Hand-over after the visit to a maker of vacuum gripping components.

They want a round vacuum suction cup for robot grippers that lift flat parts: sheet metal, glass, board and plastic panels. It joins their range as the 80 mm size, measured over the rim, at 20,000 a year.

**What it must do**
- Hold 260 N at 0.6 bar below the air outside, on a smooth dry face. That is 13 kg at rest on a level face, with a safety factor of two. They also want to know what is left when the robot lifts at 5 m/s².
- Take up 6 mm of height difference, and parts lying up to 4 degrees out of level.
- Keep 0.8 mm steel sheet from bowing more than 0.2 mm while held.

**Where it works**
- Much of the sheet is lightly oiled. Some parts arrive at 150 °C, and many go on to painting, so no silicone.

**What it fits**
- A G1/4 female port (ISO 228-1), 11 mm deep, in a flat seat 20 mm across. The holder has its own sealing ring there. The port carries load and vacuum.
- The hose has a 6 mm bore. The connection needs a clear bore of at least 5 mm.
- Neighbouring cups sit at 90 mm centres.
- From the free sealing edge to the holder's seat: 30 mm at most. Mass: 95 g at most, since a gripper carries many.

**Service**
- The sealing part wears. A fitter must be able to change it at the robot with one spanner, without breaking the seal at the holder.

**Money and means**
- Works cost under €9 complete. The worn part is thrown away, so it should carry as little of that as possible.
- New tooling may cost about €40,000 in all, and one person does the final assembly.

# The design

**What 260 N asks of an 80 mm rim**

At 0.6 bar (0.06 N/mm²), 260 N needs a sealing circle of √(4 × 260 / (π × 0.06)) = 74.3 mm. The seal must therefore lie close to the rim. I put a land 0.25 mm wide at 76.9 mm inside diameter, which gives π/4 × 76.9² × 0.06 = 279 N.

With a factor of two, 260 N carries 260 / (2 × 9.81) = 13 kg at rest. In a lift at 5 m/s² it carries 260 / (2 × 14.81) = 8.8 kg.

**One skirt or a bellows**

A bellows takes up height easily. But a 3 mm lip, a fold with a 6 mm gap and two 2.5 mm walls, an 11 mm hub and 7 mm of fitting add up to 32 mm, and the limit is 30. It also sways sideways.

A single conical skirt gets its 6 mm by flattening. The cup's steel seat is then 18 mm above the sealing edge. A 2 mm washer and a 5 mm hexagon bring the holder's seat to 25 mm.

The skirt is hinge and return spring in one. It tapers from about 3.1 mm at the floor to 2.2 mm above the lip, so the rim follows the part while the root carries side load. Nothing is driven. I estimate 15 N to flatten the skirt, still to be measured, and the vacuum has far more than that.

A 4 degree slope rises 76.9 × tan 4° = 5.4 mm across the seal, which is within the stroke. Laid flat without stretching, the skirt's inner face takes the rim to about 85 mm at most, so cups at 90 mm centres stay apart.

**Stopping the sheet without shutting off the air**

With nothing behind it, 0.8 mm steel sheet over the whole sealing circle would bow about 0.85 mm (simply supported disc: 0.064 × 0.06 × 38.45⁴ / 9,850). A plain flat floor would stop it, but the sheet could then close the opening to the bore.

So I stop the sheet on two rings of four pads, 1 mm proud of the floor and 6 mm above the sealing edge. The inner ring leaves about 26 mm free in the middle, where the same formula gives 0.01 mm. The outer ring is a ledge at the root of the skirt, from 48.5 to 57.5 mm, with four notches 4.3 mm wide. The gaps of both rings line up as air channels.

The skirt's cone runs into the notches and, in its free shape, meets the plane of the pads at 57.5 mm. The notches open only because the root turns up as the skirt flattens. I estimate a gap of 0.6 mm there when the pads land and 0.2 to 0.3 mm at full vacuum. This must be tested: if the ring closed, only π/4 × 57.5² × 0.06 = 156 N would be sure.

**The rubber and its mould**

Nitrile is cheaper but ages quickly at 150 °C, and silicone is barred by the painting. I choose fluororubber (FKM) of 65 Shore A, which stands oil and about 200 °C.

The cup is pressed from a weighed blank in a hot two-part mould. An injection tool would cycle faster, but it adds a feed system to the tooling bill. At an assumed five minutes a cycle, one cavity needs 20,000 × 5 / 60 = 1,667 hours, about one shift's year.

The shape has no undercut. The mould parts at the outer edge of the rim, 1.3 mm above the sealing land, so flash stays off the seal. A cap in the mould leaves a 0.1 mm seam round the hub.

**Two units, so that only the worn one is thrown away**

A G1/4 stem moulded into the rubber would save a joint. But every worn lip would then take a fitting with it and open the holder's seal. I split the cup into a rubber body with a steel insert, and a nipple that stays in the holder. An M10 × 1.25 thread joins them.

**An insert in two pieces**

The hub needs a wide plate to spread the pull and a deep boss for the thread. Turned in one piece from 45 mm bar, 11 mm long, it would take 137 g of steel to make 22 g. The cost aim speaks against that. I blank the plate from strip and turn the boss from small bar.

The plate is S355, 43 × 1.5 mm. With all 260 N on its rim, the bending stress at the edge of the 17 mm flange is 6 × 260 × 13 / (2π × 8.5 × 1.5²) = 169 MPa. A 1 mm plate would reach 380 MPa and yield. Rubber flows through six 4 mm holes and holds the plate even if the bond opens.

The boss is free-cutting steel. Its flange lies under the plate and takes the pull, and a knurl pressed into the plate takes the tightening torque. The rubber is vulcanised round both.

**Clamping on steel, sealing on a ring**

Rubber under a clamped face would creep and loosen the joint. The boss therefore stands 0.3 mm proud of the hub, and the washer bears on steel. The washer also spreads the load: 5 N·m gives about 5 / (0.2 × 0.010) = 2,500 N, which is 27 MPa on the aluminium hexagon between 13 and 17 mm.

The thread would leak. Sealant would stop it but would spoil the quick change. An 8 × 1.5 mm O-ring sits in the thread's relief and seals in a 10.5 mm bore in the boss. Its gland is 1.15 mm deep, a squeeze of 23%, whatever the washer's thickness or the torque.

**The nipple**

It is 6061-T6, turned from 17 mm hexagon bar. In steel it would weigh about 13 g more and use up the whole mass allowance. The hexagon leaves a 1.9 mm ring of seat outside the G1/4 thread, and its corners are turned to 19.2 mm.

The air bore is 5.5 mm. The weakest section is the neck under the O-ring, π/4 × (8.2² − 5.5²) = 29 mm². It carries the preload at 86 MPa, and 260 N adds 9 MPa if the neck takes all of it.

**Bought parts and the vacuum line**

The washer (ISO 7092, 13 × 20 × 2 mm) and the FKM O-ring are bought. The cup has no cable or hose of its own. Valve and vacuum switch belong to the holder's line.

**Assembly and service**

1. Press the plate over the knurl down to the flange.
2. Prime the insert, then mould and cure the rubber round it.
3. Lay the washer over the boss's collar.
4. Stretch the greased O-ring into the nipple's relief.
5. Screw the nipple in dry with a 17 mm socket, to 5 N·m.

To change a worn cup, the fitter holds the hexagon with a thin spanner, under 5 mm to fit between washer and holder, and turns the hub by hand. I expect it to loosen below 4 N·m. The O-ring stays on the nipple; the washer comes loose and is laid on the new cup.

**Check against the brief**

- Size 80 mm: met.
- 260 N, dry: 279 N by calculation, if the notches stay open; to be tested. Payload on 260 N: 13 kg at rest, 8.8 kg in the lift. On oiled sheet: 10 kg and 6.75 kg, on an estimated 200 N; to be tested.
- Stroke 6 mm: met on a level part, pads at 6 mm.
- Tilt 4 degrees: fits the geometry, but uses 5.4 mm of the stroke; sealing to be tested.
- Sheet bow 0.2 mm: about 0.01 mm inside the inner ring by estimate; outside it, and with the give of the rubber pads, to be tested.
- Oil, 150 °C and painting: the rubber suits all three; the bond's life in heat is to be tested. The mould release and the O-ring's grease must be silicone-free too.
- G1/4 port: met, with a threaded end 10 mm long in 11 mm of depth.
- Bore 5 mm: met, 5.5 mm.
- 90 mm centres: met, about 5 mm between flattened rims.
- Height 30 mm: met, 25 mm.
- Mass 95 g: met. The pieces add up to about 82 g.
- Change with one spanner: provided for, with a thin one; loosening and tightening the hub by hand are to be tested.
- One person for final assembly: met, three hand steps.
- Works cost and tooling: not costed, so neither €9 nor €40,000 is shown to be kept. Prices for the pieces, the labour, the mould and the plate's blanking tool must be added up before any tool is ordered. The two-piece insert, the pressed rubber and the reusable nipple serve both limits.

On oiled sheet the lip can slide inward, and I estimate release at about 200 N, so a gripper sized on the dry payload could drop such a sheet. I therefore give the cup a separate payload for oiled sheet, at a factor of two: 200 / (2 × 9.81) = 10 kg at rest and 200 / (2 × 14.81) = 6.75 kg in the lift. The data sheet states it beside the dry one. Before the cup is released for oiled sheet, pull tests must confirm the 200 N.

A weak spot not yet settled: with the pads landed, the four notches are open by only about 4 × 4.3 × 0.6 = 10 mm² at their outer ends, and by less at full vacuum, against the bore's 24 mm², so the last of the air leaves more slowly. The maker must still say how quickly the cup has to grip. If it proves too slow, or the notches close under vacuum, they must be cut deeper into the root of the skirt before release.

design.py (build123d, millimetres) builds the pieces and their assembly, and ends with product, the parts list, where each made piece names the folder of its shop programs. Its other words: bodies: what moves as one, the first standing still; joins: how the copies of a body hold; joints: a tree, each at 0 in the pose drawn; order: each copy with the way it comes from, and how far; show: about six seconds of the product at work; flexes: a piece that bends as the hinge; part_of: the larger machine; yearly: how many are made in a year; spec: the ratings, loads, sizes and flows of such a product; turn: leaves its place by turning; tools: tool points with their payload.

FILE: design.py
"""Round flat vacuum suction cup, 80 mm, with a G1/4 male nipple. z runs up the bore from the free sealing edge."""

from math import ceil, radians, tan

from build123d import *


LIP_D = 80  # over the rim
SHOULDER_Z = 25  # the face that seats on the holder
STROKE = 6  # until the workpiece lies on the pads
BORE_D = 5.5
HOLDING_FORCE, VACUUM = 260, 0.6  # N, at so many bar below the air outside
PAYLOAD = 13  # kg at rest on a dry level face, with a safety factor of 2; the same factor leaves 8.8 kg in a lift of 5 m/s2
# On oiled sheet the lip can slide inward at about 200 N: there the payload is 10 kg at rest, and 6.75 kg in that lift
TILT = 4  # degrees that the skirt gives to a slanted workpiece

# Washer: ISO 7092, size 12
WASHER_D, WASHER_T, WASHER_EDGE_R = 20, 2, 0.5
WASHER_BORE = 13

# O-ring: ISO 3601, in the relief of the stem. It seals in the collar of the boss, whatever the washer's thickness and the torque.
ORING_BORE, ORING_CORD = 8, 1.5
GLAND_DEPTH, GLAND_W = 1.15, 2  # squeezed 23% and filled to 77%

# Nipple
PORT_D, PORT_ROOT_D, PORT_PITCH, PORT_ANGLE = 13.157, 11.445, 25.4 / 19, 55  # G1/4 A, ISO 228-1
PORT_ROOT_W = PORT_PITCH / 6
PORT_L, PORT_CHAMFER = 10, 1
RELIEF_D, RELIEF_W = 11.2, 0.7  # between the pipe thread and the shoulder, under the holder's sealing ring
HEX_AF, HEX_H = 17, 5
HEX_CORNER_D, HEX_CHAMFER_ANGLE = 19.2, 30
HEX_TURN = -7.5  # where the flats stand once it is tight
STEM_D, STEM_PITCH = 10, 1.25  # M10 x 1.25
STEM_L, STEM_CHAMFER = 10.5, 0.9  # five turns of it hold in the boss, and bear over twice as much as the neck
NECK_D = ORING_BORE + 0.2  # the floor of the thread's relief, which stretches the O-ring a little
SEAL_BORE = NECK_D + 2 * GLAND_DEPTH  # in the boss
STEP_D, STEP_H = SEAL_BORE - 0.3, 0.6  # under the hexagon: it pushes the O-ring past the lead-in of that bore
NECK_END = STEP_H + GLAND_W  # below the hexagon
BORE_CHAMFER = 0.2
SHOULDER_R = 0.2  # at the root of every turned shoulder
HEX_DROP = (HEX_CORNER_D - HEX_AF) / 2 * tan(radians(HEX_CHAMFER_ANGLE))
NIPPLE_Z = SHOULDER_Z - HEX_H
SEAT_Z = NIPPLE_Z - WASHER_T  # the washer bears on the boss here
ORING_Z = NIPPLE_Z - STEP_H - GLAND_W / 2

# Insert: a plate pressed on the knurl of a flanged boss
BOSS_D, BOSS_H, BOSS_CHAMFER = 15, 9, 0.3  # up to the washer's seat
BOSS_SINK_D = 11
COLLAR_D = WASHER_BORE - 2 * SHOULDER_R  # centres the washer
COLLAR_H, COLLAR_CHAMFER = WASHER_T - 0.4, 0.2  # clear of the hexagon
SEAL_LEAD_L, SEAL_LEAD_ANGLE = 0.5, 30  # takes the O-ring in
FLANGE_D, FLANGE_T = 17, 2  # under the plate, so that the pull doesn't hang on the knurl
PLATE_D, PLATE_T = 43, 1.5
PLATE_BORE = BOSS_D + 0.3  # slips over the shank; its rounded side goes first, and clears the radius at the flange
KNURL_D, KNURL_L = PLATE_BORE + 0.08, 2.5  # its straight teeth bite into the plate and carry the nipple's 5 N m
KEY_HOLES, KEY_HOLE_D, KEY_CIRCLE_D = 6, 4, 30  # rubber flows through them and locks the plate
BOSS_L = BOSS_H + COLLAR_H
BOSS_Z = SEAT_Z - BOSS_H
PLATE_Z = BOSS_Z + FLANGE_T
SEAL_DEPTH = NECK_END - (WASHER_T - COLLAR_H)  # the thread of the boss begins below the neck, and never reaches a run-out
SEAL_MOUTH_D = SEAL_BORE + 2 * SEAL_LEAD_L * tan(radians(SEAL_LEAD_ANGLE))

# Cup body
HUB_D, HUB_EDGE_R, HUB_ROOT_R = 50, 3.5, 3
SEAM_Z, SEAM_STEP = 14, 0.1  # the mould's cap leaves a fine seam round the hub
HUB_Z = SEAT_Z - BOSS_CHAMFER  # the boss stands proud, so that the nipple clamps on steel
SKIRT_ANGLE = 33
LIP_OUTER, LIP_INNER = 2.5, 1.7  # the lip turns down at 45 degrees: the widths of its two faces
LIP_END = 1.3  # its square end, from the rim in and down to the sealing land
SEAL_LAND = 0.25
PADS, PAD_H = 4, 1  # in each ring
PAD_EDGE_R, PAD_ROOT_R = 0.3, 0.3
INNER_PAD_D, INNER_PAD_W, INNER_PAD_ARC = 29.5, 4, 54  # on the centre line, between the centres of the round ends
OUTER_PAD_BORE, OUTER_PAD_D = 48.5, 57.5  # their faces run into the skirt
SKIRT_BLEND_R = 1.5  # between those faces and the skirt
NOTCH_W, NOTCH_R = 4.3, 1.5
OPENING_D, OPENING_EDGE_R = 13.5, 0.3
FLOOR_Z = STROKE + PAD_H
BEND_Z = STROKE - 1  # the skirt bends below the pads, which sink with the hub
SEAL_R = LIP_D / 2 - LIP_END - SEAL_LAND  # 0.6 bar on this circle holds 279 N
INNER_KNEE = Vector(SEAL_R - LIP_INNER, LIP_INNER)  # where the inner cone of the skirt meets the lip

BOTTOM = (Align.CENTER, Align.CENTER, Align.MIN)


def edges_at(part, z, within):
    """The level edges at that height, out to that radius."""
    level = part.edges().filter_by(Plane.XY).filter_by_position(Axis.Z, z - 0.01, z + 0.01)
    return [edge for edge in level if Vector((edge @ 0.5).X, (edge @ 0.5).Y).length < within]


def support_pads():
    """Two rings of pads that end the stroke. Their gaps line up as air channels from the skirt to the bore.

    The cone of the skirt runs into each notch. As it flattens, its root turns up and stands 0.6 off the workpiece
    (0.2 to 0.3 at full vacuum), so that the notches open into a gap all round.
    """
    pad_edge = (OUTER_PAD_D / 2, STROKE)
    with BuildPart() as pads:
        with BuildSketch() as plan:
            # Outer ring: a notched ledge at the root of the skirt
            Circle(OUTER_PAD_D / 2 + PAD_H)
            Circle(OUTER_PAD_BORE / 2, mode=Mode.SUBTRACT)
            with PolarLocations(OUTER_PAD_D / 2, PADS):
                Rectangle(OUTER_PAD_D / 2, NOTCH_W, mode=Mode.SUBTRACT)
            fillet([v for v in plan.vertices() if Vector(v.X, v.Y).length < OUTER_PAD_D / 2], NOTCH_R)
            # Inner ring: arcs with round ends
            with BuildLine(mode=Mode.PRIVATE):
                arc = CenterArc((0, 0), INNER_PAD_D / 2, 180 / PADS - INNER_PAD_ARC / 2, INNER_PAD_ARC)
            with PolarLocations(0, PADS):
                SlotArc(arc, INNER_PAD_W)
        extrude(amount=FLOOR_Z + PAD_H)
        # Their faces, blended into the skirt
        with BuildSketch(Plane.XZ) as below:
            Polygon((0, 0), (INNER_KNEE.X, 0), INNER_KNEE, pad_edge, (0, STROKE), align=None)
            fillet(below.vertices().sort_by_distance(pad_edge)[0], SKIRT_BLEND_R)
        revolve(axis=Axis.Z, mode=Mode.SUBTRACT)
        fillet(edges_at(pads, STROKE, OUTER_PAD_BORE / 2 + NOTCH_R), PAD_EDGE_R)
    return pads.part


def cup_skin():
    """The outer shape of the rubber, with the room of the insert still filled."""
    outer_knee = Vector(LIP_D / 2 - LIP_OUTER, LIP_END + LIP_OUTER)
    hub_root = Vector(HUB_D / 2, outer_knee.Y + (outer_knee.X - HUB_D / 2) * tan(radians(SKIRT_ANGLE)))
    inner_slope = (STROKE - INNER_KNEE.Y) / (INNER_KNEE.X - OUTER_PAD_D / 2)
    floor_edge = (OUTER_PAD_D / 2 - PAD_H / inner_slope, FLOOR_Z)
    cap_r = HUB_D / 2 - SEAM_STEP
    hub_edge, opening_edge = (cap_r, HUB_Z), (OPENING_D / 2, FLOOR_Z)
    with BuildPart() as skin:
        # Floor, skirt, lip and hub
        with BuildSketch(Plane.XZ) as section:
            Polygon((0, BOSS_Z), (OPENING_D / 2, BOSS_Z), opening_edge, floor_edge, INNER_KNEE, (SEAL_R, 0), (SEAL_R + SEAL_LAND, 0),
                    (LIP_D / 2, LIP_END), outer_knee, hub_root, (HUB_D / 2, SEAM_Z), (cap_r, SEAM_Z), hub_edge, (0, HUB_Z), align=None)
            for corner, radius in ((hub_edge, HUB_EDGE_R), (hub_root, HUB_ROOT_R), (opening_edge, OPENING_EDGE_R)):
                fillet(section.vertices().sort_by_distance(corner)[0], radius)
        revolve(axis=Axis.Z)
        # Pads, blended into the floor
        add(support_pads())
        fillet([edge for edge in edges_at(skin, FLOOR_Z, OUTER_PAD_BORE / 2 + NOTCH_R) if not edge.is_closed], PAD_ROOT_R)
    return skin.part


def insert_room():
    """What the insert keeps free of rubber, where it lies in the cup."""
    with BuildPart() as room:
        with Locations((0, 0, BOSS_Z)):
            add(boss_blank())
        with Locations((0, 0, PLATE_Z)):
            add(make_insert_plate())
    return room.part


def make_cup_body():
    with BuildPart() as cup:
        add(cup_skin())
        add(insert_room(), mode=Mode.SUBTRACT)
    return cup.part


def make_insert_plate():
    # Buried in the hub, which it keeps flat under load
    with BuildPart() as plate:
        with BuildSketch():
            Circle(PLATE_D / 2)
            Circle(PLATE_BORE / 2, mode=Mode.SUBTRACT)
            with PolarLocations(KEY_CIRCLE_D / 2, KEY_HOLES):
                Circle(KEY_HOLE_D / 2, mode=Mode.SUBTRACT)
        extrude(amount=PLATE_T)
    return plate.part


def boss_blank():
    """The outside of the boss. z = 0 is the face of the flange, which lies bare in the opening of the floor."""
    with BuildPart() as blank:
        Cylinder(FLANGE_D / 2, FLANGE_T, align=BOTTOM)
        # Knurled seat, shank and collar, each with a lead-in
        for diameter, height, lead in ((KNURL_D, FLANGE_T + KNURL_L, (KNURL_D - BOSS_D) / 2), (BOSS_D, BOSS_H, BOSS_CHAMFER),
                                       (COLLAR_D, BOSS_L, COLLAR_CHAMFER)):
            Cylinder(diameter / 2, height, align=BOTTOM)
            chamfer(blank.edges().sort_by(Axis.Z)[-1], lead)
    return blank.part


def make_insert_boss():
    seal_z = BOSS_L - SEAL_DEPTH
    with BuildPart() as boss:
        add(boss_blank())
        # The nipple's thread, right through and countersunk at the flange
        with Locations(-Plane.XY):
            CounterSinkHole(STEM_D / 2, BOSS_SINK_D / 2, counter_sink_angle=90)
        # The O-ring's bore, with its lead-in and a cone down to the thread
        with BuildSketch(Plane.XZ):
            Polygon((0, seal_z - SEAL_BORE / 2), (SEAL_BORE / 2, seal_z), (SEAL_BORE / 2, BOSS_L - SEAL_LEAD_L), (SEAL_MOUTH_D / 2, BOSS_L),
                    (0, BOSS_L), align=None)
        revolve(axis=Axis.Z, mode=Mode.SUBTRACT)
    return boss.part


def port_groove():
    """One turn of the pipe thread's groove."""
    root_r, mouth_r = PORT_ROOT_D / 2, PORT_D / 2 + 0.1
    half_root = PORT_ROOT_W / 2
    half_mouth = half_root + (mouth_r - root_r) * tan(radians(PORT_ANGLE / 2))
    with BuildPart() as groove:
        with BuildLine():
            turn = Helix(PORT_PITCH, PORT_PITCH, PORT_D / 2)
        with BuildSketch(Plane.XZ):
            Polygon((root_r, -half_root), (mouth_r, -half_mouth), (mouth_r, half_mouth), (root_r, half_root), align=None)
        sweep(path=turn, is_frenet=True)
    return groove.part


def make_nipple():
    """z = 0 is the underside of the hexagon."""
    port_r, relief_r, stem_r, corner_r = PORT_D / 2, RELIEF_D / 2, STEM_D / 2, HEX_CORNER_D / 2
    neck_r, step_r, relief_z, top = NECK_D / 2, STEP_D / 2, HEX_H + RELIEF_W, HEX_H + PORT_L
    with BuildPart() as nipple:
        # Hexagon bar
        with BuildSketch(Plane.XY.offset(-STEM_L)):
            RegularPolygon(HEX_AF / 2, 6, major_radius=False)
        extrude(amount=STEM_L + top)
        # Stem, chamfered corners and port, with a relief at each shoulder
        with BuildSketch(Plane.XZ) as contour:
            Polygon((0, -STEM_L), (stem_r - STEM_CHAMFER, -STEM_L), (stem_r, STEM_CHAMFER - STEM_L),
                    (stem_r, neck_r - stem_r - NECK_END), (neck_r, -NECK_END), (neck_r, -STEP_H), (step_r, -STEP_H), (step_r, 0),
                    (HEX_AF / 2, 0), (corner_r, HEX_DROP), (corner_r, HEX_H - HEX_DROP), (HEX_AF / 2, HEX_H),
                    (relief_r, HEX_H), (relief_r, relief_z), (port_r, relief_z + port_r - relief_r),
                    (port_r, top - PORT_CHAMFER), (port_r - PORT_CHAMFER, top), (0, top), align=None)
            fillet([contour.vertices().sort_by_distance(root)[0] for root in ((neck_r, -STEP_H), (step_r, 0), (relief_r, HEX_H))], SHOULDER_R)
        revolve(axis=Axis.Z, mode=Mode.INTERSECT)
        # Pipe thread
        with Locations([(0, 0, relief_z + turn * PORT_PITCH) for turn in range(ceil(PORT_L / PORT_PITCH))]):
            add(port_groove(), mode=Mode.SUBTRACT)
        # Air passage
        with Locations(Plane.XY.offset(top), -Plane.XY.offset(-STEM_L)):
            CounterSinkHole(BORE_D / 2, BORE_D / 2 + BORE_CHAMFER, counter_sink_angle=90)
    return nipple.part


def make_washer():
    with BuildPart() as washer:
        Cylinder(WASHER_D / 2, WASHER_T, align=BOTTOM)
        fillet(washer.edges().sort_by(Axis.Z)[-1], WASHER_EDGE_R)
        Hole(WASHER_BORE / 2)
    return washer.part


def make_o_ring():
    # Drawn free; it stays in its groove when a worn cup is unscrewed
    with BuildPart() as ring:
        Torus((ORING_BORE + ORING_CORD) / 2, ORING_CORD / 2)
    return ring.part


if __name__ == "__main__":
    assembly = Compound(children=[
        Location((0, 0, 0)) * make_cup_body(),  # Cup body-1
        Location((0, 0, PLATE_Z)) * make_insert_plate(),  # Insert plate-1
        Location((0, 0, BOSS_Z)) * make_insert_boss(),  # Insert boss-1
        Location((0, 0, SEAT_Z)) * make_washer(),  # Washer-1
        Location((0, 0, ORING_Z)) * make_o_ring(),  # O-ring-1
        Location((0, 0, NIPPLE_Z), (0, 0, HEX_TURN)) * make_nipple(),  # Nipple-1
    ])

product = {
    "name": "Round flat vacuum suction cup, 80 mm, G1/4 male",
    "yearly": 20000,
    "part_of": "vacuum gripper of a handling robot",
    "pieces": {
        # Fluororubber of 65 Shore A and 1.85 g/cm3: the body weighs 50 g, and the whole cup 82 g
        "Cup body": {"folder": "cup_body", "material": "rubber FKM", "finish": "black rubber"},
        "Insert plate": {"folder": "insert_plate", "material": "structural steel S355", "finish": "blackened steel"},
        "Insert boss": {"folder": "insert_boss", "material": "free-cutting steel 11SMnPb30", "finish": "zinc steel",
                        "threads": [{"male": False, "d": STEM_D, "pitch": STEM_PITCH, "from": [0, 0, 0], "to": [0, 0, BOSS_L - SEAL_DEPTH]}]},
        "Nipple": {"folder": "nipple", "material": "aluminium 6061-T6", "finish": "aluminium",
                   "threads": [{"male": True, "d": STEM_D, "pitch": STEM_PITCH, "from": [0, 0, -STEM_L], "to": [0, 0, -NECK_END]},
                               {"male": True, "d": PORT_D, "pitch": PORT_PITCH, "from": [0, 0, HEX_H + PORT_L], "to": [0, 0, HEX_H + RELIEF_W]}]},
        "Washer": {"bought": "plain washer ISO 7092, 13 x 20 x 2", "material": "mild steel S235", "finish": "zinc steel", "grams": 2.8},
        "O-ring": {"bought": f"ORING {ORING_BORE}x{ORING_CORD}", "material": "rubber FKM", "finish": "black rubber"},
    },
    # Nothing is driven and nothing is electric: the holder's vacuum line does the work.
    # The cup body is one moulding that flexes between the two bodies, and is listed once, with its lip. The lip stays on the workpiece,
    # hub, floor and pads go with the insert that they are bonded to, and the skirt bends as hinge and return spring in one.
    "bodies": {"lip": ["Cup body-1"], "hub": ["Insert boss-1", "Insert plate-1", "Washer-1", "O-ring-1", "Nipple-1"]},
    # The skirt flattens under about 15 N. Its stop is the workpiece, on which the pads land. The cup tilts about any level line,
    # and its lip spreads to 83 mm as it sinks; the joint has one line of tilt and no spread
    "joints": [{"name": "skirt", "type": "turn-slide", "on": "lip", "moves": "hub", "at": [0, 0, BEND_Z], "axis": [0, 0, -1],
                "about": [0, 1, 0], "range": {"slide": [0, STROKE], "turn": [-TILT, TILT]}, "flexes": "Cup body-1"}],
    # The nipple is screwed in dry, so that a worn cup comes off it by hand
    "joins": [
        ["Insert plate-1", "Insert boss-1", "press"],
        ["Cup body-1", "Insert plate-1", "overmould"],  # vulcanised on a primer
        ["Cup body-1", "Insert boss-1", "overmould"],
    ],
    "order": [
        {"put": ["Insert boss-1"]},
        {"put": ["Insert plate-1"], "from": [0, 0, 1], "travel": BOSS_L},  # pressed down to the flange
        # The rubber is pressed and cured round the insert in its mould
        {"put": ["Cup body-1"], "from": [0, 0, -1], "travel": SEAT_Z},
        {"put": ["Washer-1"], "from": [0, 0, 1], "travel": 2 * BOSS_L},
        {"group": "nipple", "steps": [
            {"put": ["Nipple-1"]},
            {"put": ["O-ring-1"], "from": [0, 0, -1], "travel": STEM_L},  # greased, and stretched over the thread on a thimble
        ]},
        {"put": ["@nipple"], "from": [0, 0, 1], "travel": 2 * BOSS_L + STEM_L + WASHER_T},  # screwed in with a 17 mm socket, to 5 N m
    ],
    # In the plane of the pads: it follows the nipple, and lies on the workpiece at the end of the stroke
    "tools": [{"on": "Insert boss-1", "at": [0, 0, STROKE], "payload_kg": PAYLOAD}],
    "show": [
        {"move": {"skirt.turn": TILT}, "seconds": 1.2},
        {"move": {"skirt.turn": 0}, "seconds": 0.6},
        {"move": {"skirt.slide": STROKE}, "seconds": 1.7},
        {"move": {"skirt.slide": STROKE}, "seconds": 0.5},
        {"move": {"skirt.slide": 0}, "seconds": 1.2},
        {"move": {"skirt.slide": 0}, "seconds": 0.8},
    ],
    "spec": {
        "size": [LIP_D, LIP_D, SHOULDER_Z + PORT_L],
        "grams": 82,
        "mates": [["Nipple-1", "G1/4"]],
        "loads": [{"on": "Nipple-1", "newtons": HOLDING_FORCE, "way": [0, 0, 1], "at": [0, 0, SHOULDER_Z + PORT_L / 2]}],
        # Open at all times: the valve and the vacuum switch belong to the holder's line
        "flows": [{"of": "air", "bar": -VACUUM, "in": [0, 0, FLOOR_Z + 1], "out": [0, 0, SHOULDER_Z + PORT_L - 1], "bore": BORE_D}],
    },
}
